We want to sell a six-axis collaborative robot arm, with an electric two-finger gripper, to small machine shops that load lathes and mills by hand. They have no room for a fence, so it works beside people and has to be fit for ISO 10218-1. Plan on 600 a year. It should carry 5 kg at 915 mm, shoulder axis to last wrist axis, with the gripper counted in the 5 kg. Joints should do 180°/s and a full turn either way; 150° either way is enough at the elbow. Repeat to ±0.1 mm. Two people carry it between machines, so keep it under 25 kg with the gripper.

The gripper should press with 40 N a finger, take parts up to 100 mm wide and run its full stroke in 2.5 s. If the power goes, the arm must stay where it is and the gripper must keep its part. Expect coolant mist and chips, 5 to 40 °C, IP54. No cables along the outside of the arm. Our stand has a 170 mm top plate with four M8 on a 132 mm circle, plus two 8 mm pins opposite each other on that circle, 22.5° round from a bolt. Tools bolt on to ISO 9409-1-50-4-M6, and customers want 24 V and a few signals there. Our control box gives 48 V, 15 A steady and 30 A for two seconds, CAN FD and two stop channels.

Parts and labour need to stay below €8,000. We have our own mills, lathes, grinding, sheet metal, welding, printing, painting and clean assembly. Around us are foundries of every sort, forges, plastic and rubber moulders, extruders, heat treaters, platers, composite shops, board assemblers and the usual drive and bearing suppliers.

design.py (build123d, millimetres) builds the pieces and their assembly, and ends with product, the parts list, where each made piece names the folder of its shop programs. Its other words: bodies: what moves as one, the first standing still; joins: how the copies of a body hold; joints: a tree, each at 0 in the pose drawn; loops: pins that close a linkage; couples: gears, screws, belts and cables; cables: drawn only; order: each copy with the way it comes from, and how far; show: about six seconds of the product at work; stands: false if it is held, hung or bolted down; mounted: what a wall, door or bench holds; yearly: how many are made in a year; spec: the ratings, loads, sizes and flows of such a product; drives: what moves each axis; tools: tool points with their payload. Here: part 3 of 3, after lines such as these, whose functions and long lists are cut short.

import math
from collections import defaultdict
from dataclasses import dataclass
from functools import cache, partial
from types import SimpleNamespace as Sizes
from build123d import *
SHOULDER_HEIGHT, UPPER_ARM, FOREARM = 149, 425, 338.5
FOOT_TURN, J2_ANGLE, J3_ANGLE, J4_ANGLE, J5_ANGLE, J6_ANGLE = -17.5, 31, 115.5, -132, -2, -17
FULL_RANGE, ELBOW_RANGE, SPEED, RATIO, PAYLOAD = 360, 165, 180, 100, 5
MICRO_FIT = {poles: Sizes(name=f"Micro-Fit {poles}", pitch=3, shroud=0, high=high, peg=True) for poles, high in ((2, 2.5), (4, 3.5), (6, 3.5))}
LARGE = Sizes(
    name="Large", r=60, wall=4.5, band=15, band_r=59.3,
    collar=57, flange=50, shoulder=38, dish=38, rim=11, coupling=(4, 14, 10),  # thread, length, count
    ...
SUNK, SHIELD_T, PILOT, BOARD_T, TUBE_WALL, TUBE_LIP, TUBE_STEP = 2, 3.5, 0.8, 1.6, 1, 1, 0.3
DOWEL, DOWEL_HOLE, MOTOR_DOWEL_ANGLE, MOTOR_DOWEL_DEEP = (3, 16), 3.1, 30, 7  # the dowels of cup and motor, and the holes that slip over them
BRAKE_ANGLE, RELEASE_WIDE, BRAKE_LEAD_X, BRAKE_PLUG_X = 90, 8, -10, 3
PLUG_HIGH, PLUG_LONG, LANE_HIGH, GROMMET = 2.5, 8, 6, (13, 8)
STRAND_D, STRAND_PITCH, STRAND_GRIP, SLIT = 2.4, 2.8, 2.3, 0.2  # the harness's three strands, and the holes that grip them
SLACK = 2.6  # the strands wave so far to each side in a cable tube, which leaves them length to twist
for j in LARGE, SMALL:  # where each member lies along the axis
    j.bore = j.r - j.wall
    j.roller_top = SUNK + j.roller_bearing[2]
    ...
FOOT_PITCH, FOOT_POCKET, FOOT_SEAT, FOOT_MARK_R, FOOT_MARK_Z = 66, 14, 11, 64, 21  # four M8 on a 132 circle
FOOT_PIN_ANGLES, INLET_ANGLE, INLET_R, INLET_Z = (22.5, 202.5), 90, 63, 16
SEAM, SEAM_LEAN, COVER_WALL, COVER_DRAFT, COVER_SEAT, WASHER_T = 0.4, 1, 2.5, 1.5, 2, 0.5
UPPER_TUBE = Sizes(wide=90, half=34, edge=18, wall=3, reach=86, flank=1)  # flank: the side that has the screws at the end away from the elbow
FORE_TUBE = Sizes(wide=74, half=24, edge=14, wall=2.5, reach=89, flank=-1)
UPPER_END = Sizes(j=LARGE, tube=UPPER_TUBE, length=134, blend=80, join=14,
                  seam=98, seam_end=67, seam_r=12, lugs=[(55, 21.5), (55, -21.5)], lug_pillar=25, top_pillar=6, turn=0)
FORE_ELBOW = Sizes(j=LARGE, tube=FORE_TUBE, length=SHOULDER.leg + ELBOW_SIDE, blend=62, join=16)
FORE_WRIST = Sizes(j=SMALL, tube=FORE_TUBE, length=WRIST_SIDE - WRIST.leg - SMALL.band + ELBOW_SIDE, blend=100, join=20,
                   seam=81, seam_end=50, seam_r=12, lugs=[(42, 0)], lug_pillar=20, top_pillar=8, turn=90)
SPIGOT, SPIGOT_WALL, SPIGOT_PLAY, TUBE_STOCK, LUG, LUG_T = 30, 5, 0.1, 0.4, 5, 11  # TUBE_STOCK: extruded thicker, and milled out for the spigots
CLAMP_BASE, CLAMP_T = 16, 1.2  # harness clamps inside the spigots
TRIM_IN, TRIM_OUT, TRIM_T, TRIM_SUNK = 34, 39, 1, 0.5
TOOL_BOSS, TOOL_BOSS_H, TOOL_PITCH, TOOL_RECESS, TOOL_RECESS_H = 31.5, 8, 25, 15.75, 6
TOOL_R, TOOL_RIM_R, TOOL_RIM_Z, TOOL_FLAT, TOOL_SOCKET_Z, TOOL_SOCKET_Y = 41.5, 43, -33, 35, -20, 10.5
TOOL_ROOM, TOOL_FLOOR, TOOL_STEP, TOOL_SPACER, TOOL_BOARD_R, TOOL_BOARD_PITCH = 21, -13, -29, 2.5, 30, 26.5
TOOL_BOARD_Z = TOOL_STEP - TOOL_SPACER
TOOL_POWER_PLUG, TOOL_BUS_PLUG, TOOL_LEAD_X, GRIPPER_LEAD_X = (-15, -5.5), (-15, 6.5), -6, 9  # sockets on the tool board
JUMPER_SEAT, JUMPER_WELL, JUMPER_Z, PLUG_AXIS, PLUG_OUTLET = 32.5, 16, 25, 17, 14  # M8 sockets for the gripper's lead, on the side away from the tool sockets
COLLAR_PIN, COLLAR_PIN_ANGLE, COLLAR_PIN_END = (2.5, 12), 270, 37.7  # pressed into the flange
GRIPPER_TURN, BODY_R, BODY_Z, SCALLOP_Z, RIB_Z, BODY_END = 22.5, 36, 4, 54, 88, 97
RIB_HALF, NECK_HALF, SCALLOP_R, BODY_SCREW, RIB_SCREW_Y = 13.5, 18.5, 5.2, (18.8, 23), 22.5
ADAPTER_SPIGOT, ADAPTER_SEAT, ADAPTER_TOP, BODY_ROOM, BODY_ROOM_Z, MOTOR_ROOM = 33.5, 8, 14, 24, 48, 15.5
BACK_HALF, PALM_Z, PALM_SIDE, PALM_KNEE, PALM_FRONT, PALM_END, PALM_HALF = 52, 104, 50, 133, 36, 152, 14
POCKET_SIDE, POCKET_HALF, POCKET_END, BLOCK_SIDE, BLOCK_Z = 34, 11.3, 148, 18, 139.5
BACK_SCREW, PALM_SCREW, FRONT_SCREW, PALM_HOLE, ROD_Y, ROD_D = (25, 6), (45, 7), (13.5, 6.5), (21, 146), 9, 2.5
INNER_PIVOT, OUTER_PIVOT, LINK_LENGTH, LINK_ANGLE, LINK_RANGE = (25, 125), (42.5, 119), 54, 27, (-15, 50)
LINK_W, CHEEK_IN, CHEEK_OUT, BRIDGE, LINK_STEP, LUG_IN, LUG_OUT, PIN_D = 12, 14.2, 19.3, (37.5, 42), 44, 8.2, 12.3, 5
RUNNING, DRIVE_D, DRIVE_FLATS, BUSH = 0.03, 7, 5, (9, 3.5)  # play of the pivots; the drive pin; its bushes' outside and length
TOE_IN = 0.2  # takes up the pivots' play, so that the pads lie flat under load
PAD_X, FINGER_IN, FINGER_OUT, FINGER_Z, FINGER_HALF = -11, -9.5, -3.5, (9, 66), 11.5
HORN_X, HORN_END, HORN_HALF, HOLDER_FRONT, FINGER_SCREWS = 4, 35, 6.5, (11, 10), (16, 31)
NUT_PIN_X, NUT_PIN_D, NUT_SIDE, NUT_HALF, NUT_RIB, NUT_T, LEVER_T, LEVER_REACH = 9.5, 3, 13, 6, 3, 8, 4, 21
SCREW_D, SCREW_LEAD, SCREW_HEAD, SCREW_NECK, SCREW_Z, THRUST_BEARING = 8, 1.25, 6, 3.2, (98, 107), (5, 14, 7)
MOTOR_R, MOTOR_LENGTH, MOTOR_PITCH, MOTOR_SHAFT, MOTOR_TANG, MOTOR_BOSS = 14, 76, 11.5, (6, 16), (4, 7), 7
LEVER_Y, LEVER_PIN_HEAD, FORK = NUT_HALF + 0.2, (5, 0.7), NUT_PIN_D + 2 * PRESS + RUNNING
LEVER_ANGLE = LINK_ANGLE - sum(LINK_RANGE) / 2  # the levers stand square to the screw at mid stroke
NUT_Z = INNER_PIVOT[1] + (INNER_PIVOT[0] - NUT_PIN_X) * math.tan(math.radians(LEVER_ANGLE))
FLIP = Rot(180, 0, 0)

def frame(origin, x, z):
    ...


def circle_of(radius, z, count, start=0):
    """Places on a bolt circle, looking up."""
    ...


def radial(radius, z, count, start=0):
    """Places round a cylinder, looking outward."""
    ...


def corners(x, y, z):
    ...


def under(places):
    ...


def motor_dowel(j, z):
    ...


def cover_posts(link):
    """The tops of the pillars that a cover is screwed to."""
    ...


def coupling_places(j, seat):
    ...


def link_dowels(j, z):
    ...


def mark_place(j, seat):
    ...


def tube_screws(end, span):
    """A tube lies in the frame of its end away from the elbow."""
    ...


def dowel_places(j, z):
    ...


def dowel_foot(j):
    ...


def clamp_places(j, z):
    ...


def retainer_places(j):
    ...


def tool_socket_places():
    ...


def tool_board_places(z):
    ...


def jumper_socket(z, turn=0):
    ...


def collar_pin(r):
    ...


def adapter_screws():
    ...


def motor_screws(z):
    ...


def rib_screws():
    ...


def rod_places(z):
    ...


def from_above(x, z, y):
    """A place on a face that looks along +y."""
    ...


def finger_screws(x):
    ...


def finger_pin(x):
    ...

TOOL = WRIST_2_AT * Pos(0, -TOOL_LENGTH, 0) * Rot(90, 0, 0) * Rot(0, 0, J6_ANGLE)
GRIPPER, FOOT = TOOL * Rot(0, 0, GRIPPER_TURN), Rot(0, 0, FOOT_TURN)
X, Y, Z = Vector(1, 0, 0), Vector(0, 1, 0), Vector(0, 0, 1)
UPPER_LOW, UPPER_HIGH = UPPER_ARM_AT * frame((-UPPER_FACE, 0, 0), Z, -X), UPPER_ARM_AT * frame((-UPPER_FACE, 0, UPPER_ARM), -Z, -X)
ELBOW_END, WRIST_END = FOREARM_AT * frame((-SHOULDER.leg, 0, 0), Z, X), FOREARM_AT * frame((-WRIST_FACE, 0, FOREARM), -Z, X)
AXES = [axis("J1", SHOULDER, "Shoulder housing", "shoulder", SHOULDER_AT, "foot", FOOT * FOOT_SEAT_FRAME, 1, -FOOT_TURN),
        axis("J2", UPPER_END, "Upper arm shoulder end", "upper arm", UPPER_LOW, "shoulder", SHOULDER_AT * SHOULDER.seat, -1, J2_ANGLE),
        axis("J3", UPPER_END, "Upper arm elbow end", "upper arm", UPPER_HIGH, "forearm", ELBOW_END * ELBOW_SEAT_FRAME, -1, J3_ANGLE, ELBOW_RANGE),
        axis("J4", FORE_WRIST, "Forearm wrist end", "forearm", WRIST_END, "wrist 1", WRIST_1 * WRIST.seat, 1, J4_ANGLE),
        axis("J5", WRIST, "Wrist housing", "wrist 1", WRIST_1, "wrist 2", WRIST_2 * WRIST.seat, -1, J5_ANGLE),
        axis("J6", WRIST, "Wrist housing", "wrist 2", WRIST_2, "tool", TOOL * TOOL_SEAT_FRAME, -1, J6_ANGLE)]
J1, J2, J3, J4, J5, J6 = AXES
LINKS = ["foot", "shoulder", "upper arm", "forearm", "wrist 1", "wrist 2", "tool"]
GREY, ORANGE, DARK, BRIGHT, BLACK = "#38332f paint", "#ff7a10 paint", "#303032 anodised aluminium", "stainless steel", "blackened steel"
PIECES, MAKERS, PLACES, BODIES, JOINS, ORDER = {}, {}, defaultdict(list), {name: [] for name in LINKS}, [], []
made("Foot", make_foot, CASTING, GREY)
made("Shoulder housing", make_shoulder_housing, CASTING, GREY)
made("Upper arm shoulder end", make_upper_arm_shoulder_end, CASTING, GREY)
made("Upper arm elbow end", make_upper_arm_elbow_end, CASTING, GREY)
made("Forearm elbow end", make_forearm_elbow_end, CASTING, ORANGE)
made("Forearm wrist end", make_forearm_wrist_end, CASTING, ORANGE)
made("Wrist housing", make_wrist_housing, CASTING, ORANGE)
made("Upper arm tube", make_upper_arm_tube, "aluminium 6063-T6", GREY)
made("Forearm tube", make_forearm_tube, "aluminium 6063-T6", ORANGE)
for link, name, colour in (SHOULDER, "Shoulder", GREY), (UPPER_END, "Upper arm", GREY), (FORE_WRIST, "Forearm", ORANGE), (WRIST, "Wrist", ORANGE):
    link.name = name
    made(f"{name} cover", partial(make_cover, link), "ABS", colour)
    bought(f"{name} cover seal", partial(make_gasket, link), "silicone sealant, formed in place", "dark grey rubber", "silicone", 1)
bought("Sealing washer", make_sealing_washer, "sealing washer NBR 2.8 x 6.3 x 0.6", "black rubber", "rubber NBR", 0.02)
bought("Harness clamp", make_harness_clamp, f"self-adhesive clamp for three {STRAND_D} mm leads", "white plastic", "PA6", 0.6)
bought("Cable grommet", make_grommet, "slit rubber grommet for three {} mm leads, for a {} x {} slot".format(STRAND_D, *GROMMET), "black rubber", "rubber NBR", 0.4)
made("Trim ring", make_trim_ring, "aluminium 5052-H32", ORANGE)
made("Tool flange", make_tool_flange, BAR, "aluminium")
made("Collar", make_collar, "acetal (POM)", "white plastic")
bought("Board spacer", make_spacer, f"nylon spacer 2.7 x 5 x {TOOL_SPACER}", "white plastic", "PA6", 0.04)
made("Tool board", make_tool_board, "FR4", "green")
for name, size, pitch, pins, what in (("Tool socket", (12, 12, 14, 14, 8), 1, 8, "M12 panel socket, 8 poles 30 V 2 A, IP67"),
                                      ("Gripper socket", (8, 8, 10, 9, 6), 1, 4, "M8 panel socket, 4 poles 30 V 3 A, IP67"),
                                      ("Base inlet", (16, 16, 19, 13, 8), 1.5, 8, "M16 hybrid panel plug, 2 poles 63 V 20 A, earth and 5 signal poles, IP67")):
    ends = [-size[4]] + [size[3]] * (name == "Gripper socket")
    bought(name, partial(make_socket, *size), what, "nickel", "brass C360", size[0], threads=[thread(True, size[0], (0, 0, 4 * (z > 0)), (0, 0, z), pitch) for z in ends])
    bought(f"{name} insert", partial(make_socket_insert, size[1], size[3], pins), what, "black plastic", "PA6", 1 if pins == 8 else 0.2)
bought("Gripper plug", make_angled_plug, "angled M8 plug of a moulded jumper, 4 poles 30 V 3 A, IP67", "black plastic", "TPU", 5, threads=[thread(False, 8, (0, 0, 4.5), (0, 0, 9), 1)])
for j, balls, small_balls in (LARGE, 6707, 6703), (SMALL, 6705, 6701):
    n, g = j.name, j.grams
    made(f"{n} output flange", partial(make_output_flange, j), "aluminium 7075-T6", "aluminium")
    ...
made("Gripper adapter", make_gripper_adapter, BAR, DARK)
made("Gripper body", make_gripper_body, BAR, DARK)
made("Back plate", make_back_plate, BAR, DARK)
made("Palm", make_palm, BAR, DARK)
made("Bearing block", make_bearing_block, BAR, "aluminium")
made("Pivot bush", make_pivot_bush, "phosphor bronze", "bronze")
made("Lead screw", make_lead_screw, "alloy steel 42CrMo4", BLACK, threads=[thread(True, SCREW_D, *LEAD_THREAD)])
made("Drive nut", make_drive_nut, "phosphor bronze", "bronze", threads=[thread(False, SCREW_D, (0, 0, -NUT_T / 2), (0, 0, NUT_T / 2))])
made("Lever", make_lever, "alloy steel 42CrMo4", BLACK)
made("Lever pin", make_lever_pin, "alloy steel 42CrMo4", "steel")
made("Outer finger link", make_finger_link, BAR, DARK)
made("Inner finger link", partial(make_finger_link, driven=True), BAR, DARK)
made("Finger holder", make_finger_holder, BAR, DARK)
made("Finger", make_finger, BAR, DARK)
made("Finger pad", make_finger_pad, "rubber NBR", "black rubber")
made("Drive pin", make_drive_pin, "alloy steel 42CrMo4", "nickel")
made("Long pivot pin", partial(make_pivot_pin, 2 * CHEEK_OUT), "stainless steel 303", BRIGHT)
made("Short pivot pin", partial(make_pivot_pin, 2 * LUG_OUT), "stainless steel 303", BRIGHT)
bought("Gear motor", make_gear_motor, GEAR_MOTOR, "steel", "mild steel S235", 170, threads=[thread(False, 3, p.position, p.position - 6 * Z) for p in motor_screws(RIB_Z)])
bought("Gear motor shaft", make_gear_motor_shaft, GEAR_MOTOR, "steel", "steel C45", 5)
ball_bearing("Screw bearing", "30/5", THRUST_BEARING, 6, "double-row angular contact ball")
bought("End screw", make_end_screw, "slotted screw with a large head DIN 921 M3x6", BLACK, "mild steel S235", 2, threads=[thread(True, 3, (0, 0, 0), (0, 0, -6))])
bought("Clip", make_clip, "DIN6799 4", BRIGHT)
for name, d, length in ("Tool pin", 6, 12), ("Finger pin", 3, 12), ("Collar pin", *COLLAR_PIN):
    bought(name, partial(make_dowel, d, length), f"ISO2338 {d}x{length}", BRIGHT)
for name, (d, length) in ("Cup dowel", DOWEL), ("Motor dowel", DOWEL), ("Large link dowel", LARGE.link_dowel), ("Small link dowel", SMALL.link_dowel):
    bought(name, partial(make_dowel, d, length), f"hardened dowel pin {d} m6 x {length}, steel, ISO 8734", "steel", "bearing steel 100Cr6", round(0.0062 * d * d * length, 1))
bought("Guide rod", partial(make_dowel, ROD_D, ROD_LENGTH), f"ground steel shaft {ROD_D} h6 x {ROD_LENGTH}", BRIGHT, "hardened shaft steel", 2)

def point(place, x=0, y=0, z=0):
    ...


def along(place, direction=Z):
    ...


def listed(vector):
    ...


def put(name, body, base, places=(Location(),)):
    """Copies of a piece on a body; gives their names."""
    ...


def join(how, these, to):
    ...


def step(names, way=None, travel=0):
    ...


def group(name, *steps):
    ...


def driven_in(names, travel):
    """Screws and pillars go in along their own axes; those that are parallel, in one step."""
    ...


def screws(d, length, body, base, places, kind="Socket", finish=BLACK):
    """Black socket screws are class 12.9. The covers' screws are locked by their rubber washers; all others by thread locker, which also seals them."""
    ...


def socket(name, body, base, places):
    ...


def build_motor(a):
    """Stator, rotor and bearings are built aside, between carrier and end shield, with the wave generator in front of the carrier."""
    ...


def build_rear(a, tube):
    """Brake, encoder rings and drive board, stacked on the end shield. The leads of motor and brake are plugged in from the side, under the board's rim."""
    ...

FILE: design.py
def build_joint(a):
    """Roller bearing, retainer and output flange go in from the band's side; gear, motor and all else from the cover's."""
    j, n, rear = a.j, a.j.name, along(a.frame)
    a.casting = put(a.housing, a.body, a.frame)
    retainer, flange = put(f"{n} bearing retainer", a.body, a.frame), put(f"{n} output flange", a.driven, a.seat)
    seal = join("press", put(f"{n} output seal", a.body, a.frame, [Pos(0, 0, SUNK - j.seal[2])]), retainer)
    tube = join("glue", put(f"{n} cable tube", a.driven, a.seat), flange)
    dowels = join("press", put("Cup dowel", a.driven, a.seat, dowel_places(j, dowel_foot(j))), flange)
    link_pins = join("press", put(f"{n} link dowel", a.driven, a.seat, link_dowels(j, -j.band - j.link_dowel[1] / 2)), flange)
    motor_pin = join("press", put("Motor dowel", a.body, a.module, motor_dowel(j, j.floor - MOTOR_DOWEL_DEEP)), a.casting)
    guard = join("press", put(f"{n} cable guard", a.driven, a.seat, [Rot(0, 0, INLET_ANGLE * (a is J1)) * Pos(0, 0, j.dish_z) * FLIP]), tube)
    retainer_set = group(f"{a.name} retainer", step(retainer), step(seal, rear, 15), step(join("press", put(f"{n} slide ring", a.body, a.frame), retainer), -rear, 15))
    output = group(f"{a.name} output", step(flange), step(dowels, rear, 20), step(link_pins, -rear, 15), step(tube, rear, 40), step(guard, -rear, 20), step(put(f"{n} shim", a.driven, a.seat), rear, 130))
    motor = build_motor(a)
    a.cup = put(f"{n} flexible cup", a.driven, a.seat)
    spigot = fit_spigot(a.link, a.casting, a.body, a.frame) if hasattr(a.link, "tube") else []
    return group(f"{a.name} joint", step(a.casting), spigot, step(motor_pin, rear, 110),
                 step(put(f"{n} roller bearing outer ring", a.body, a.frame) + put(f"{n} roller bearing inner ring", a.driven, a.seat), -rear, 30),
                 step(retainer_set, -rear, 20), screws(*j.retainer_screws[:2], a.body, a.frame, retainer_places(j), "Countersunk"), step(output, -rear, 130),
                 step(put(f"{n} clamp disc", a.driven, a.seat, [Pos(0, 0, j.roller_top)]), rear, 160),
                 screws(*j.clamp_screws[:2], a.driven, a.seat, clamp_places(j, j.cup_z), "Countersunk") if j.clamp_screws else [], step(a.cup, rear, 160),
                 screws(*j.cup_screws[:2], a.driven, a.seat, circle_of(j.cup_pitch, j.cup_z + j.boss_t, j.cup_screws[2])),
                 step(put(f"{n} rigid ring", a.body, a.frame), rear, 140), screws(*j.spline_screws[:2], a.body, a.frame, circle_of(j.spline_pitch, j.spline_top, j.spline_screws[2], 15)),
                 step(motor, rear, 140), screws(*j.carrier_screws[:2], a.body, a.module, circle_of(j.carrier_pitch, j.brake_z, j.carrier_screws[2])), build_rear(a, tube))


def couple(a):
    """The link goes onto the flange's dowels with sealant on its face, and is held down while radial screws go through its collar; the band is stretched over them."""
    steps = screws(*a.j.coupling[:2], a.driven, a.seat, coupling_places(a.j, Location()), "Countersunk")
    if a not in (J1, J6):
        steps += screws(3, 4, a.driven, a.seat, [mark_place(a.j, Location())])
    return steps + [{"put": put(f"{a.j.name} joint band", a.driven, a.seat), "in_place": "opened"}]  # a closed band, stretched over the link


def clamp_place(end, lift=0):
    """On the inside of a spigot, on its wall toward the link's back."""
    return Pos(end.tube.reach + CLAMP_BASE / 2, 0, end.length - end.tube.wall - SPIGOT_WALL - lift) * FLIP


def fit_spigot(end, casting, body, base):
    """A clamp, in reach from the cover's opening, takes the harness's pull."""
    return step(join("glue", put("Harness clamp", body, base, [clamp_place(end)]), casting), along(base, X), 40)


def link_tube(name, body, end, base, span, near, far, colour):
    """The tube goes onto the near casting's spigot, and the far joint's into the tube; both are bonded, which seals them, and screwed."""
    way, tube = along(base, X if near is J2.casting else -X), put(name, body, base)
    join("glue", near + far.casting, tube)
    return (step(tube, way, SPIGOT + 10) + step([f"@{far.name} joint"], way, SPIGOT + 10)
            + screws(3, 8, body, base, tube_screws(end, span), f"{colour} countersunk", GREY if colour == "Grey" else ORANGE))


def close_cover(a):
    rear, name = along(a.frame), a.link.name
    cover = put(f"{name} cover", a.body, a.frame)
    washers = join("press", put("Sealing washer", a.body, a.frame, [p * Pos(0, 0, COVER_SEAT) for p in cover_posts(a.link)]), cover)
    steps = [{"put": join("glue", put(f"{name} cover seal", a.body, a.frame), a.casting), "in_place": "poured"}]  # laid as a bead, and cured under the waxed cover
    steps += step(group(f"{a.name} cover", step(cover), driven_in(washers, 30)), rear, 70)  # the wells grip their washers
    steps += screws(3, 6, a.body, a.frame, [p * Pos(0, 0, COVER_SEAT + WASHER_T) for p in cover_posts(a.link)], "Stainless", BRIGHT)
    if a.link is UPPER_END:
        steps += step(join("glue", put("Trim ring", a.body, a.frame, [Pos(0, 0, UPPER_END.length - TRIM_SUNK)]), cover), rear, 10)
    return steps


def build_tool_flange():
    flange, back = put("Tool flange", "tool", TOOL), -along(TOOL)
    return group("tool flange", step(flange), step(join("press", put("Collar", "tool", TOOL), flange), -back, 50),
                 driven_in(join("press", put("Collar pin", "tool", TOOL, collar_pin(COLLAR_PIN_END)), flange), 15), socket("Tool socket", "tool", TOOL, tool_socket_places()),
                 socket("Gripper socket", "tool", TOOL, jumper_socket(TOOL_SOCKET_Z, GRIPPER_TURN)), step(put("Board spacer", "tool", TOOL, tool_board_places(TOOL_STEP)), back, 30),
                 step(put("Tool board", "tool", TOOL, [Pos(0, 0, TOOL_BOARD_Z) * FLIP]), back, 30), screws(2.5, 10, "tool", TOOL, tool_board_places(TOOL_BOARD_Z - BOARD_T)))


def bright(d, length, places, body="tool", base=GRIPPER):
    return screws(d, length, body, base, places, "Stainless", BRIGHT)


SIDES = {"right": GRIPPER, "left": GRIPPER * Rot(0, 0, 180)}
SWING = Pos(Vector(0, 0, LINK_LENGTH).rotate(Axis.Y, LINK_ANGLE))
PIVOTS = {"inner": Pos(INNER_PIVOT[0], 0, INNER_PIVOT[1]), "outer": Pos(OUTER_PIVOT[0], 0, OUTER_PIVOT[1])}
AHEAD, ABOVE = along(GRIPPER), along(GRIPPER, Y)
JUMPER_PLUGS = [jumper_socket(z)[0] * Rot(0, 0, 90) for z in (TOOL_SOCKET_Z, JUMPER_Z)]


def pivot_pin(name, body, at, half):
    """Put in from below, with a clip on top."""
    x, _, z = (GRIPPER.inverse() * at).position
    pin, clip = put(name, body, GRIPPER, [from_above(x, z, -half) * Rot(0, 0, math.copysign(LEVER_ANGLE, x))]), put("Clip", body, GRIPPER, [from_above(x, z, half + 0.03)])
    join("snap", clip, pin)
    return pin, step(pin, -ABOVE, 2 * half + 10) + step(clip, -along(GRIPPER, X), 8)

def build_finger(side, lever):
    base, body = SIDES[side], f"{side} finger"
    at = base * PIVOTS["inner"] * SWING * Rot(0, -TOE_IN, 0)
    out = along(at, X)
    holder, plate = put("Finger holder", body, at), frame((FINGER_IN, 0, 0), Y, X)
    finger = put("Finger", body, at, [plate])
    tip = group(f"{side} tip", step(holder), step(join("press", put("Finger pin", body, at, finger_pin(HORN_X - 12)), holder), out, 20), step(finger, -out, 15),
                bright(4, 8, finger_screws(HORN_X - 4), body, at), step(join("glue", put("Finger pad", body, at, [plate * Pos(0, 0, PAD_X - FINGER_IN)]), finger), -out, 10))
    steps, late = [], []
    for kind, pivot in PIVOTS.items():
        body, lie = f"{side} {kind} link", base * pivot * Rot(0, LINK_ANGLE, 0)
        link = put(f"{kind.title()} finger link", body, lie)
        long_pin, now = pivot_pin("Drive pin" if kind == "inner" else "Long pivot pin", body, base * pivot, CHEEK_OUT)
        short_pin, then = pivot_pin("Short pivot pin", body, base * pivot * SWING, LUG_OUT)
        join("press", short_pin + long_pin, link)
        if kind == "inner":
            join("press", long_pin, lever)
        steps, late = steps + step(link, along(lie), 50) + now, late + then
    return steps + step(tip, along(base * Rot(0, LINK_ANGLE, 0)), 25) + late


def build_gripper():
    """The motor turns a lead screw; its nut swings both inner links by forked levers, and the outer links keep the fingers parallel."""
    adapter, palm, block = put("Gripper adapter", "tool", GRIPPER), put("Palm", "tool", GRIPPER), put("Bearing block", "tool", GRIPPER)
    pin = join("press", put("Tool pin", "tool", TOOL, [Pos(TOOL_PITCH, 0, -6)]), adapter)
    mount = group("adapter", step(adapter), step(pin, -AHEAD, 20))
    body = group("gripper body", step(put("Gripper body", "tool", GRIPPER)), step(put("Gear motor", "tool", GRIPPER) + put("Gear motor shaft", "lead screw", GRIPPER), -AHEAD, 110),
                 screws(3, 10, "tool", GRIPPER, motor_screws(BODY_END - 4)), socket("Gripper socket", "tool", GRIPPER, jumper_socket(JUMPER_Z)), bright(2.5, 5, rib_screws()),
                 step(put("Back plate", "tool", GRIPPER), AHEAD, 60), screws(4, 14, "tool", GRIPPER, corners(*BACK_SCREW, PALM_Z), "Countersunk"))
    seat, nut = [Pos(0, 0, POCKET_END - THRUST_BEARING[2])], put("Drive nut", "drive nut", GRIPPER, [Pos(0, 0, NUT_Z)])
    bearing = group("screw bearing", step(block), step(join("press", put("Screw bearing outer ring", "tool", GRIPPER, seat), block) + put("Screw bearing inner ring", "lead screw", GRIPPER, seat), AHEAD, 15))
    levers = {side: put("Lever", f"{side} inner link", base, [PIVOTS["inner"] * Rot(0, LEVER_ANGLE, 0) * from_above(0, 0, LEVER_Y)]) for side, base in SIDES.items()}
    pin_head = [from_above(NUT_PIN_X, NUT_Z, LEVER_Y + LEVER_T + 0.05) * FLIP]
    carriage = group("carriage", step(nut), step(put("Lead screw", "lead screw", GRIPPER), -AHEAD, 35),
                     *[step(join("press", put("Lever pin", "drive nut", base, pin_head), nut), along(base, Y), 20) + step(levers[side], along(base * Rot(0, LEVER_ANGLE, 0), X), 12) for side, base in SIDES.items()])
    bush_seats = [Rot(0, 0, turn) * from_above(side * INNER_PIVOT[0], INNER_PIVOT[1], PALM_HALF - BUSH[1]) for turn in (0, 180) for side in (1, -1)]
    hand = group("hand", step(palm), driven_in(join("press", put("Pivot bush", "tool", GRIPPER, bush_seats), palm), 10), step(bearing, -AHEAD, 55), bright(2.5, 8, corners(*FRONT_SCREW, PALM_END - 2.5)),
                 step(carriage, -AHEAD, 55), driven_in(put("End screw", "lead screw", GRIPPER, [Pos(0, 0, POCKET_END)]), 20),
                 step(join("press", put("Guide rod", "tool", GRIPPER, rod_places(BODY_END)), palm), -AHEAD, 65), *[build_finger(side, levers[side]) for side in SIDES])
    return (step(mount, AHEAD, 20) + screws(6, 16, "tool", GRIPPER, adapter_screws()) + step(body, AHEAD, 20) + bright(4, 50, corners(*BODY_SCREW, SCALLOP_Z))
            + step(hand, AHEAD, 20) + bright(3, 12, under(corners(*PALM_SCREW, BODY_END))) + driven_in(put("Gripper plug", "tool", GRIPPER, JUMPER_PLUGS), 20))


def build_arm():
    joint, flange, elbow = {a.name: build_joint(a) for a in AXES}, build_tool_flange(), put("Forearm elbow end", "forearm", ELBOW_END)
    steps = step(put("Foot", "foot", FOOT)) + socket("Base inlet", "foot", FOOT, radial(INLET_R, INLET_Z, 1, INLET_ANGLE)) + screws(3, 4, "foot", FOOT, [Pos(FOOT_MARK_R, 0, FOOT_MARK_Z)])
    for a in J1, J2:
        steps += step(joint[a.name], along(a.frame), 30) + couple(a)
    steps += link_tube("Upper arm tube", "upper arm", UPPER_END, UPPER_LOW, UPPER_ARM, J2.casting, J3, "Grey")
    steps += step(elbow, -along(J3.frame), 30) + couple(J3)
    steps += link_tube("Forearm tube", "forearm", FORE_WRIST, WRIST_END, FOREARM, elbow, J4, "Orange")
    for a, outboard in (J4, joint["J5"]), (J5, joint["J6"]), (J6, flange):
        steps += step(outboard, -along(a.frame), 30) + couple(a)
    for a in AXES:
        steps += close_cover(a)
    steps += build_gripper()
    ORDER.extend(steps)


build_arm()


# ================================================================ cables
def cable(d, finish, *marks):
    """Straight runs between (body, point) marks, with a bend of just over three diameters at each corner."""
    points, radius = [p for _, p in marks], 3.1 * d
    ways = [(b - a).normalized() for a, b in zip(points, points[1:])]
    through = [(marks[0][0], points[0], ways[0])]
    for (body, p), before, after in zip(marks[1:], ways, ways[1:]):
        half = math.radians(before.get_angle(after)) / 2
        cut, crown = radius * math.tan(half), (body, p + (after - before) * radius * math.tan(half / 2) / (2 * math.cos(half)), (before + after).normalized())
        through += [(body, p - before * cut, before), *[crown] * (half > 0.6), (body, p + after * cut, after)] if cut > 0.5 else [crown]
    through.append((marks[-1][0], points[-1], ways[-1]))
    return {"d": d, "finish": finish, "through": [[body, listed(p), listed(way)] for body, p, way in through]}


def on(body, base, *points):
    return [(body, point(base, *p)) for p in points]


# 48 V, its return and the bus, in torsion-rated PTFE: colour, place across the bundle, and pole. The cores are 2.5 mm2 up to the elbow and 1.3 mm2 beyond.
STRANDS = [Sizes(finish="red plastic", y=-STRAND_PITCH, pole=-1), Sizes(finish="black plastic", y=0, pole=1), Sizes(finish="grey plastic", y=STRAND_PITCH, pole=0)]


def into_socket(s, kind, power, bus, board):
    """A strand's way through its plug, from the socket outward."""
    (x, y), z = (power, board + kind.high) if s.pole else (bus, board + PLUG_HIGH)
    y += s.pole * kind.pitch / 2
    return (x - kind.shroud * abs(s.pole), y, z), (x + PLUG_LONG, y, z)


def clamped(end, body, base, s):
    """Through the clamp in a spigot, outward."""
    return on(body, base * clamp_place(end, CLAMP_T + STRAND_D / 2 + 0.1), *[(x, s.y, 0) for x in (-CLAMP_BASE, CLAMP_BASE)])


def through_joint(a, s, across):
    """From the board's socket in a loop to its grommet, down the cable tube and out by the guard, where the bundle lies along "across".
    Grommet and guard both grip it, so the joint's twist stays between them, and away from the plugs. There it lies slack, and is least twisted near mid travel."""
    j, stations = a.j, 10
    twist, top, length = along(a.module, Y).get_signed_angle(across, along(a.frame)), j.board_z - 5, j.board_z - j.dish_z - 14
    to_middle = a.sense * sum(a.range) / 2 * (-1 if a in (J1, J2) else 1)
    twist -= 360 * round((twist + to_middle) / 360)
    plug = into_socket(s, j.power_sockets[0], j.power_plugs[0], j.bus_plugs[0], j.board_top)
    helix = [Vector(SLACK * math.sin(k * math.pi / 2), s.y, top - length * k / stations).rotate(Axis.Z, twist * k / stations) for k in range(stations + 1)]
    loop = [plug[0], (min(plug[1][0], -17), *plug[1][1:]), (0, s.y, j.board_top + j.loop)]
    return on(a.body, a.module, *loop, *helix[:stations // 2]) + on(a.driven, a.module, *helix[stations // 2:], helix[-1] - 9 * Z)


def from_board(a, s):
    """From the board's other socket toward the link."""
    j, high = a.j, a.j.board_top + LANE_HIGH
    mouth, (x, y, low) = into_socket(s, j.power_sockets[1], j.power_plugs[1], j.bus_plugs[1], j.board_top)
    if a.link.turn:
        x = j.power_plugs[1][0] + PLUG_LONG + STRAND_PITCH - s.y
        return on(a.body, a.module, mouth, (x, y, low), (x, y - 12, high), (x, -j.board - 10, high))
    return on(a.body, a.module, mouth, (x, y, low), (j.board - 20, 0.6 * y, high))


def through_leg(a, s, joint):
    """In a corner housing, from its board to the board of the joint that its leg is coupled to."""
    way = on(a.body, a.frame, (a.j.board + 5, -s.y, a.j.board_top + LANE_HIGH - 2), (a.link.leg - 6, -s.y, a.link.high))
    return from_board(a, s) + way + through_joint(joint, s, -along(a.frame, Y))[::-1]


def harness():
    """Seven lengths, each drawn in by its smaller end with its joint at mid travel. The first is drawn in bare from the inlet, and its XT60 is soldered on afterwards.
    The Micro-Fit contacts, on spliced tails of 0.75 mm2, pass the tubes bare, and are then latched into their housings, two to a pole on the drive boards."""
    cables = []
    for s in STRANDS:
        inlet, middle = FOOT * Rot(0, 0, INLET_ANGLE), FORE_ELBOW.length - FORE_TUBE.wide / 2
        low, high = [from_board(a, s) + on(a.body, a.frame, (LARGE.board + 12, -s.y, LARGE.board_top + LANE_HIGH - 3)) + clamped(UPPER_END, a.body, a.frame, s) for a in (J2, J3)]
        tool_plug = [(x, -y, -z) for x, y, z in into_socket(s, MICRO_FIT[2], TOOL_POWER_PLUG, TOOL_BUS_PLUG, BOARD_T - TOOL_BOARD_Z)]
        runs = [on("foot", inlet, (INLET_R - 8, s.y, INLET_Z), (0, s.y, INLET_Z)) + through_joint(J1, s, along(inlet, Y))[::-1],
                through_leg(J1, s, J2), low + on("upper arm", UPPER_LOW, (UPPER_ARM / 2, 0, UPPER_END.length - UPPER_TUBE.wide / 2 + s.y)) + high[::-1],
                through_joint(J3, s, along(ELBOW_END, Y)) + on("forearm", ELBOW_END, (0, s.y, middle), (FORE_TUBE.reach + SPIGOT, s.y, middle))
                + clamped(FORE_WRIST, "forearm", WRIST_END, s)[::-1] + from_board(J4, s)[::-1],
                through_leg(J5, s, J4)[::-1], through_leg(J6, s, J5)[::-1],
                through_joint(J6, s, -along(TOOL, Y)) + on("tool", TOOL, (0, -s.y, tool_plug[0][2]), tool_plug[0])]
        cables += [cable(STRAND_D, s.finish, *run) for run in runs]
    return cables


def leads(a):
    """Motor and brake plug sideways into the underside of their own board, at its rim."""
    j, level, (mx, my), (bx, by) = a.j, a.j.board_z - PLUG_HIGH, a.j.motor_plug, a.j.brake_plug
    contacts = j.board_z - j.motor_socket.high
    coil = BRAKE_LEAD_X, math.sqrt(j.brake ** 2 - BRAKE_LEAD_X ** 2), j.brake_z + 5
    return [cable(j.lead, "black plastic", *on(a.body, a.module, (*j.lead_at, j.shield_z - PILOT - 1), (*j.lead_at, contacts), (mx + j.motor_socket.shroud, my, contacts))),
            cable(1.4, "blue plastic", *on(a.body, a.module, coil, (BRAKE_LEAD_X, by, coil[2]), (BRAKE_LEAD_X, by, level), (bx, by, level)))]


def tool_leads():
    """Each socket's lead crosses the room under the tool board, which leaves it slack to be plugged in. A jumper feeds the gripper, whose socket leads to its motor's drive."""
    inside, tail, back = TOOL_BOARD_Z + 4, 6 - JUMPER_SEAT, RIB_Z - MOTOR_LENGTH + 5
    jumper = [on("tool", GRIPPER * plug, (PLUG_OUTLET, 0, PLUG_AXIS), (2 * PLUG_OUTLET, 0, PLUG_AXIS)) for plug in JUMPER_PLUGS]
    return [*[cable(2, "grey plastic", *on("tool", TOOL, (TOOL_FLAT - 8, y, TOOL_SOCKET_Z), (TOOL_LEAD_X, y, TOOL_SOCKET_Z), (TOOL_LEAD_X, y, inside))) for y in (TOOL_SOCKET_Y, -TOOL_SOCKET_Y)],
            cable(2, "grey plastic", *on("tool", GRIPPER, (tail, 0, TOOL_SOCKET_Z), (4 - TOOL_ROOM, 0, TOOL_SOCKET_Z)), *on("tool", TOOL, (GRIPPER_LEAD_X, 0, TOOL_SOCKET_Z), (GRIPPER_LEAD_X, 0, inside))),
            cable(3.5, "black plastic", *jumper[0], *jumper[1][::-1]),
            cable(2, "grey plastic", *on("tool", GRIPPER, (tail, 0, JUMPER_Z), (4 - BODY_ROOM, 0, JUMPER_Z), (-MOTOR_R, MOTOR_R, back), (0, MOTOR_R - 2, back)))]


# ================================================================ motion
def hinge(name, parent, child, place, direction, **more):
    return {"name": name, "type": "hinge", "on": parent, "moves": child, "at": listed(place.position), "axis": listed(along(place, direction)), **more}


def nut_travel(link_angle):
    return INNER_PIVOT[1] + (INNER_PIVOT[0] - NUT_PIN_X) * math.tan(math.radians(link_angle - sum(LINK_RANGE) / 2)) - NUT_Z


def screw_turn(link_angle):
    return round(-nut_travel(link_angle) * 360 / SCREW_LEAD)


JOINTS = [hinge(a.name, parent, child, a.frame, a.sense * Z, range=a.range) for a, parent, child in zip(AXES, LINKS, LINKS[1:])]
# Elbow and wrist have their whole ranges with the upper arm upright, the wrist straight and the tool turned outward; elsewhere the controller keeps the gripper off the upper arm.
CLEAR_POSE = {"J2": -J2_ANGLE, "J4": -J4_ANGLE, "J5": -90 - J5_ANGLE}
for joint in JOINTS[2:5]:
    joint["after"] = {name: angle for name, angle in CLEAR_POSE.items() if name != joint["name"]}
JOINTS += [hinge(a.rotor, a.body, a.rotor, a.frame, Z) for a in AXES]
JOINTS += [hinge("grip", "tool", "lead screw", GRIPPER, Z, range=[screw_turn(angle) for angle in LINK_RANGE[::-1]]),
           {"name": "nut", "type": "slide", "on": "tool", "moves": "drive nut", "at": listed(point(GRIPPER, z=NUT_Z)), "axis": listed(AHEAD), "range": [round(nut_travel(angle), 2) for angle in LINK_RANGE]}]
LOOPS = []
for side, base in SIDES.items():
    JOINTS += [hinge(f"{side} {kind} link", "tool", f"{side} {kind} link", base * pivot, Y) for kind, pivot in PIVOTS.items()]
    JOINTS.append(hinge(f"{side} finger", f"{side} inner link", f"{side} finger", base * PIVOTS["inner"] * SWING, Y))
    LOOPS += [{"between": [f"{side} outer link", f"{side} finger"], "at": listed(point(base * PIVOTS["outer"] * SWING)), "axis": listed(ABOVE)},
              {"between": [f"{side} inner link", "drive nut"], "type": "slot", "at": listed(point(base, NUT_PIN_X, NUT_HALF + LEVER_T / 2, NUT_Z)), "axis": listed(ABOVE),
               "along": listed(along(base * Rot(0, LEVER_ANGLE, 0), X))}]
COUPLES = [{"follows": a.rotor, "drive": a.name, "ratio": a.sense * (RATIO if a in (J1, J2) else -RATIO), "between": a.generator + a.cup, "unit": True} for a in AXES]
COUPLES.append({"follows": "nut", "drive": "grip", "ratio": -SCREW_LEAD / 360, "between": ["Drive nut-1", "Lead screw-1"]})
DRIVES = [{"joint": a.name, "by": a.motor, "rated": a.j.rated, "peak": a.j.peak, "speed": SPEED, "brake": True} for a in AXES]
DRIVES.append({"joint": "grip", "by": ["Gear motor-1", "Gear motor shaft-1"], "rated": 0.3, "peak": 0.3, "speed": 3000})  # its drive limits the current; the screw locks itself


def copies(name):
    piece = MAKERS[name]()
    return [place * piece for place in PLACES[name]]


if __name__ == "__main__":
    assembly = Compound(children=[
        *copies("Foot"),  # Foot
        *copies("Shoulder housing"),  # Shoulder housing
        *copies("Upper arm shoulder end"),  # Upper arm shoulder end
        *copies("Upper arm elbow end"),  # Upper arm elbow end
        *copies("Forearm elbow end"),  # Forearm elbow end
        *copies("Forearm wrist end"),  # Forearm wrist end
        *copies("Wrist housing"),  # Wrist housing
        *copies("Upper arm tube"),  # Upper arm tube
        *copies("Forearm tube"),  # Forearm tube
        *copies("Shoulder cover"),  # Shoulder cover
        *copies("Shoulder cover seal"),  # Shoulder cover seal
        *copies("Upper arm cover"),  # Upper arm cover
        *copies("Upper arm cover seal"),  # Upper arm cover seal
        *copies("Forearm cover"),  # Forearm cover
        *copies("Forearm cover seal"),  # Forearm cover seal
        *copies("Wrist cover"),  # Wrist cover
        *copies("Wrist cover seal"),  # Wrist cover seal
        *copies("Sealing washer"),  # Sealing washer
        *copies("Harness clamp"),  # Harness clamp
        *copies("Cable grommet"),  # Cable grommet
        *copies("Trim ring"),  # Trim ring
        *copies("Tool flange"),  # Tool flange
        *copies("Collar"),  # Collar
        *copies("Board spacer"),  # Board spacer
        *copies("Tool board"),  # Tool board
        *copies("Tool socket"),  # Tool socket
        *copies("Tool socket insert"),  # Tool socket insert
        *copies("Gripper socket"),  # Gripper socket
        *copies("Gripper socket insert"),  # Gripper socket insert
        *copies("Base inlet"),  # Base inlet
        *copies("Base inlet insert"),  # Base inlet insert
        *copies("Gripper plug"),  # Gripper plug
        *copies("Large output flange"),  # Large output flange
        *copies("Large cable tube"),  # Large cable tube
        *copies("Large bearing retainer"),  # Large bearing retainer
        *copies("Large slide ring"),  # Large slide ring
        *copies("Large joint band"),  # Large joint band
        *copies("Large clamp disc"),  # Large clamp disc
        *copies("Large stator carrier"),  # Large stator carrier
        *copies("Large end shield"),  # Large end shield
        *copies("Large rotor shaft"),  # Large rotor shaft
        *copies("Large drive board"),  # Large drive board
        *copies("Large rigid ring"),  # Large rigid ring
        *copies("Large flexible cup"),  # Large flexible cup
        *copies("Large wave generator"),  # Large wave generator
        *copies("Large stator"),  # Large stator
        *copies("Large rotor"),  # Large rotor
        *copies("Large brake"),  # Large brake
        *copies("Large brake disc"),  # Large brake disc
        *copies("Large roller bearing outer ring"),  # Large roller bearing outer ring
        *copies("Large roller bearing inner ring"),  # Large roller bearing inner ring
        *copies("Large rotor bearing outer ring"),  # Large rotor bearing outer ring
        *copies("Large rotor bearing inner ring"),  # Large rotor bearing inner ring
        *copies("Large tube bearing outer ring"),  # Large tube bearing outer ring
        *copies("Large tube bearing inner ring"),  # Large tube bearing inner ring
        *copies("Large output seal"),  # Large output seal
        *copies("Large tube seal"),  # Large tube seal
        *copies("Large shim"),  # Large shim
        *copies("Large motor encoder ring"),  # Large motor encoder ring
        *copies("Large motor encoder reader"),  # Large motor encoder reader
        *copies("Large output encoder ring"),  # Large output encoder ring
        *copies("Large output encoder reader"),  # Large output encoder reader
        *copies("Large cable guard"),  # Large cable guard
        *copies("Small output flange"),  # Small output flange
        *copies("Small cable tube"),  # Small cable tube
        *copies("Small bearing retainer"),  # Small bearing retainer
        *copies("Small slide ring"),  # Small slide ring
        *copies("Small joint band"),  # Small joint band
        *copies("Small clamp disc"),  # Small clamp disc
        *copies("Small stator carrier"),  # Small stator carrier
        *copies("Small end shield"),  # Small end shield
        *copies("Small rotor shaft"),  # Small rotor shaft
        *copies("Small drive board"),  # Small drive board
        *copies("Small rigid ring"),  # Small rigid ring
        *copies("Small flexible cup"),  # Small flexible cup
        *copies("Small wave generator"),  # Small wave generator
        *copies("Small stator"),  # Small stator
        *copies("Small rotor"),  # Small rotor
        *copies("Small brake"),  # Small brake
        *copies("Small brake disc"),  # Small brake disc
        *copies("Small roller bearing outer ring"),  # Small roller bearing outer ring
        *copies("Small roller bearing inner ring"),  # Small roller bearing inner ring
        *copies("Small rotor bearing outer ring"),  # Small rotor bearing outer ring
        *copies("Small rotor bearing inner ring"),  # Small rotor bearing inner ring
        *copies("Small tube bearing outer ring"),  # Small tube bearing outer ring
        *copies("Small tube bearing inner ring"),  # Small tube bearing inner ring
        *copies("Small output seal"),  # Small output seal
        *copies("Small tube seal"),  # Small tube seal
        *copies("Small shim"),  # Small shim
        *copies("Small motor encoder ring"),  # Small motor encoder ring
        *copies("Small motor encoder reader"),  # Small motor encoder reader
        *copies("Small output encoder ring"),  # Small output encoder ring
        *copies("Small output encoder reader"),  # Small output encoder reader
        *copies("Small cable guard"),  # Small cable guard
        *copies("Gripper adapter"),  # Gripper adapter
        *copies("Gripper body"),  # Gripper body
        *copies("Back plate"),  # Back plate
        *copies("Palm"),  # Palm
        *copies("Bearing block"),  # Bearing block
        *copies("Pivot bush"),  # Pivot bush
        *copies("Lead screw"),  # Lead screw
        *copies("Drive nut"),  # Drive nut
        *copies("Lever"),  # Lever
        *copies("Lever pin"),  # Lever pin
        *copies("Outer finger link"),  # Outer finger link
        *copies("Inner finger link"),  # Inner finger link
        *copies("Finger holder"),  # Finger holder
        *copies("Finger"),  # Finger
        *copies("Finger pad"),  # Finger pad
        *copies("Drive pin"),  # Drive pin
        *copies("Long pivot pin"),  # Long pivot pin
        *copies("Short pivot pin"),  # Short pivot pin
        *copies("Gear motor"),  # Gear motor
        *copies("Gear motor shaft"),  # Gear motor shaft
        *copies("Screw bearing outer ring"),  # Screw bearing outer ring
        *copies("Screw bearing inner ring"),  # Screw bearing inner ring
        *copies("End screw"),  # End screw
        *copies("Clip"),  # Clip
        *copies("Tool pin"),  # Tool pin
        *copies("Finger pin"),  # Finger pin
        *copies("Collar pin"),  # Collar pin
        *copies("Cup dowel"),  # Cup dowel
        *copies("Motor dowel"),  # Motor dowel
        *copies("Large link dowel"),  # Large link dowel
        *copies("Small link dowel"),  # Small link dowel
        *copies("Guide rod"),  # Guide rod
        *copies("Socket screw M2.5x8"),  # Socket screw M2.5x8
        *copies("Socket screw M3x12"),  # Socket screw M3x12
        *copies("Countersunk screw M3x10"),  # Countersunk screw M3x10
        *copies("Countersunk screw M4x10"),  # Countersunk screw M4x10
        *copies("Socket screw M6x20"),  # Socket screw M6x20
        *copies("Socket screw M4x18"),  # Socket screw M4x18
        *copies("Socket screw M4x60"),  # Socket screw M4x60
        *copies("Socket screw M3x20"),  # Socket screw M3x20
        *copies("Pillar 24"),  # Pillar 24
        *copies("Socket screw M3x6"),  # Socket screw M3x6
        *copies("Pillar 16"),  # Pillar 16
        *copies("Pillar 30"),  # Pillar 30
        *copies("Pillar 6"),  # Pillar 6
        *copies("Pillar 25"),  # Pillar 25
        *copies("Socket screw M5x16"),  # Socket screw M5x16
        *copies("Socket screw M3x40"),  # Socket screw M3x40
        *copies("Socket screw M3x16"),  # Socket screw M3x16
        *copies("Pillar 20"),  # Pillar 20
        *copies("Pillar 8"),  # Pillar 8
        *copies("Socket screw M2.5x10"),  # Socket screw M2.5x10
        *copies("Socket screw M3x4"),  # Socket screw M3x4
        *copies("Countersunk screw M4x14"),  # Countersunk screw M4x14
        *copies("Grey countersunk screw M3x8"),  # Grey countersunk screw M3x8
        *copies("Orange countersunk screw M3x8"),  # Orange countersunk screw M3x8
        *copies("Stainless screw M3x6"),  # Stainless screw M3x6
        *copies("Socket screw M3x10"),  # Socket screw M3x10
        *copies("Stainless screw M2.5x5"),  # Stainless screw M2.5x5
        *copies("Stainless screw M2.5x8"),  # Stainless screw M2.5x8
        *copies("Stainless screw M4x8"),  # Stainless screw M4x8
        *copies("Socket screw M6x16"),  # Socket screw M6x16
        *copies("Stainless screw M4x50"),  # Stainless screw M4x50
        *copies("Stainless screw M3x12"),  # Stainless screw M3x12
    ])

product = {
    "name": "Six-axis collaborative robot arm with a two-finger gripper",
    "yearly": 600,
    "pieces": PIECES,
    "bodies": BODIES,
    "joins": JOINS,
    "joints": JOINTS,
    "loops": LOOPS,
    "couples": COUPLES,
    "drives": DRIVES,
    "tools": [{"on": "Tool flange-1", "at": listed(TOOL.position), "payload_kg": PAYLOAD}],
    # Drive rail: 48 V, 15 A mean and 30 A for 2 s, in at the base inlet and from board to board through the hollow joints (red and black core); a 10 A fuse on each small board guards what lies beyond the elbow.
    #   The control box holds the mains supply, the rail's fuse, two contactors and the shunt that burns braking energy, and plans the moves within that power. The inlet's shell earths the foot.
    #   AUX, 48 V 0.2 A, is never cut: each board makes 3.3 V from it for its controller and encoders, and keeps its count of turns in FRAM.
    #   SAFE, 48 V 1 A, is stop channel A: it alone feeds the gate drivers and the brakes. RUN, 48 V, is channel B: it enables the gate drivers and a second switch in each brake's circuit.
    #   The pendant's stop button opens both channels and the contactors. The box's release button closes the channels without the drive rail, so the arm can be moved by hand;
    #   with no power at all, each brake has its lever under the cover.
    # Motors J1 to J3 (15.5 A rated, 23 A peak) and J4 to J6 (5 A, 8.5 A): three half bridges with four-wire shunts on the joint's own board, by the black lead to socket J5.
    # Brakes (48 V 0.1 A): two low-side switches in series, watched by the controller, and a free-wheel diode on the same board, by the blue lead to socket J6.
    # Motor and output encoders: chips on the underside of that board.
    # Tool board: 24 V 3 A from the drive rail, fused for each socket, and an RS-485 bus of its own. Tool sockets: 24 V, two inputs, two protected outputs and that bus, by the grey leads.
    # Gripper motor (24 V, limited to 1.2 A) and its encoder: the drive in its own end cap, by the black M8 jumper.
    "cables": harness() + [lead for a in AXES for lead in leads(a)] + tool_leads(),
    "order": ORDER,
    "show": [{"move": {"J1": -25, "J2": 8, "J3": -25, "J4": 107, "grip": screw_turn(LINK_RANGE[1])}, "seconds": 1.5},
             {"move": {"J2": 22, "J3": -30, "J4": 98}, "seconds": 0.7},
             {"move": {"grip": screw_turn(0)}, "seconds": 1.2},
             {"move": {"J1": 45, "J2": -15, "J3": -45, "J4": 110, "J5": 50, "J6": 180}, "seconds": 1.5},
             {"move": {"J1": 0, "J2": 0, "J3": 0, "J4": 0, "J5": 0, "J6": 0, "grip": 0}, "seconds": 1.5}],
    "stands": False,
    "mounted": ["Foot-1"],
    "spec": {"grams": 22200,
             "work": [{"drive": "grip", "by": "motor", "out": "right inner link", "travel": LINK_RANGE[1] - LINK_RANGE[0], "newtons": 2160, "rated": 300}],  # 40 N a finger
             "volts": 48, "ip": 54, "mates": [["Tool flange-1", "PCD 50"], ["Foot-1", "PCD 132"]]},
}
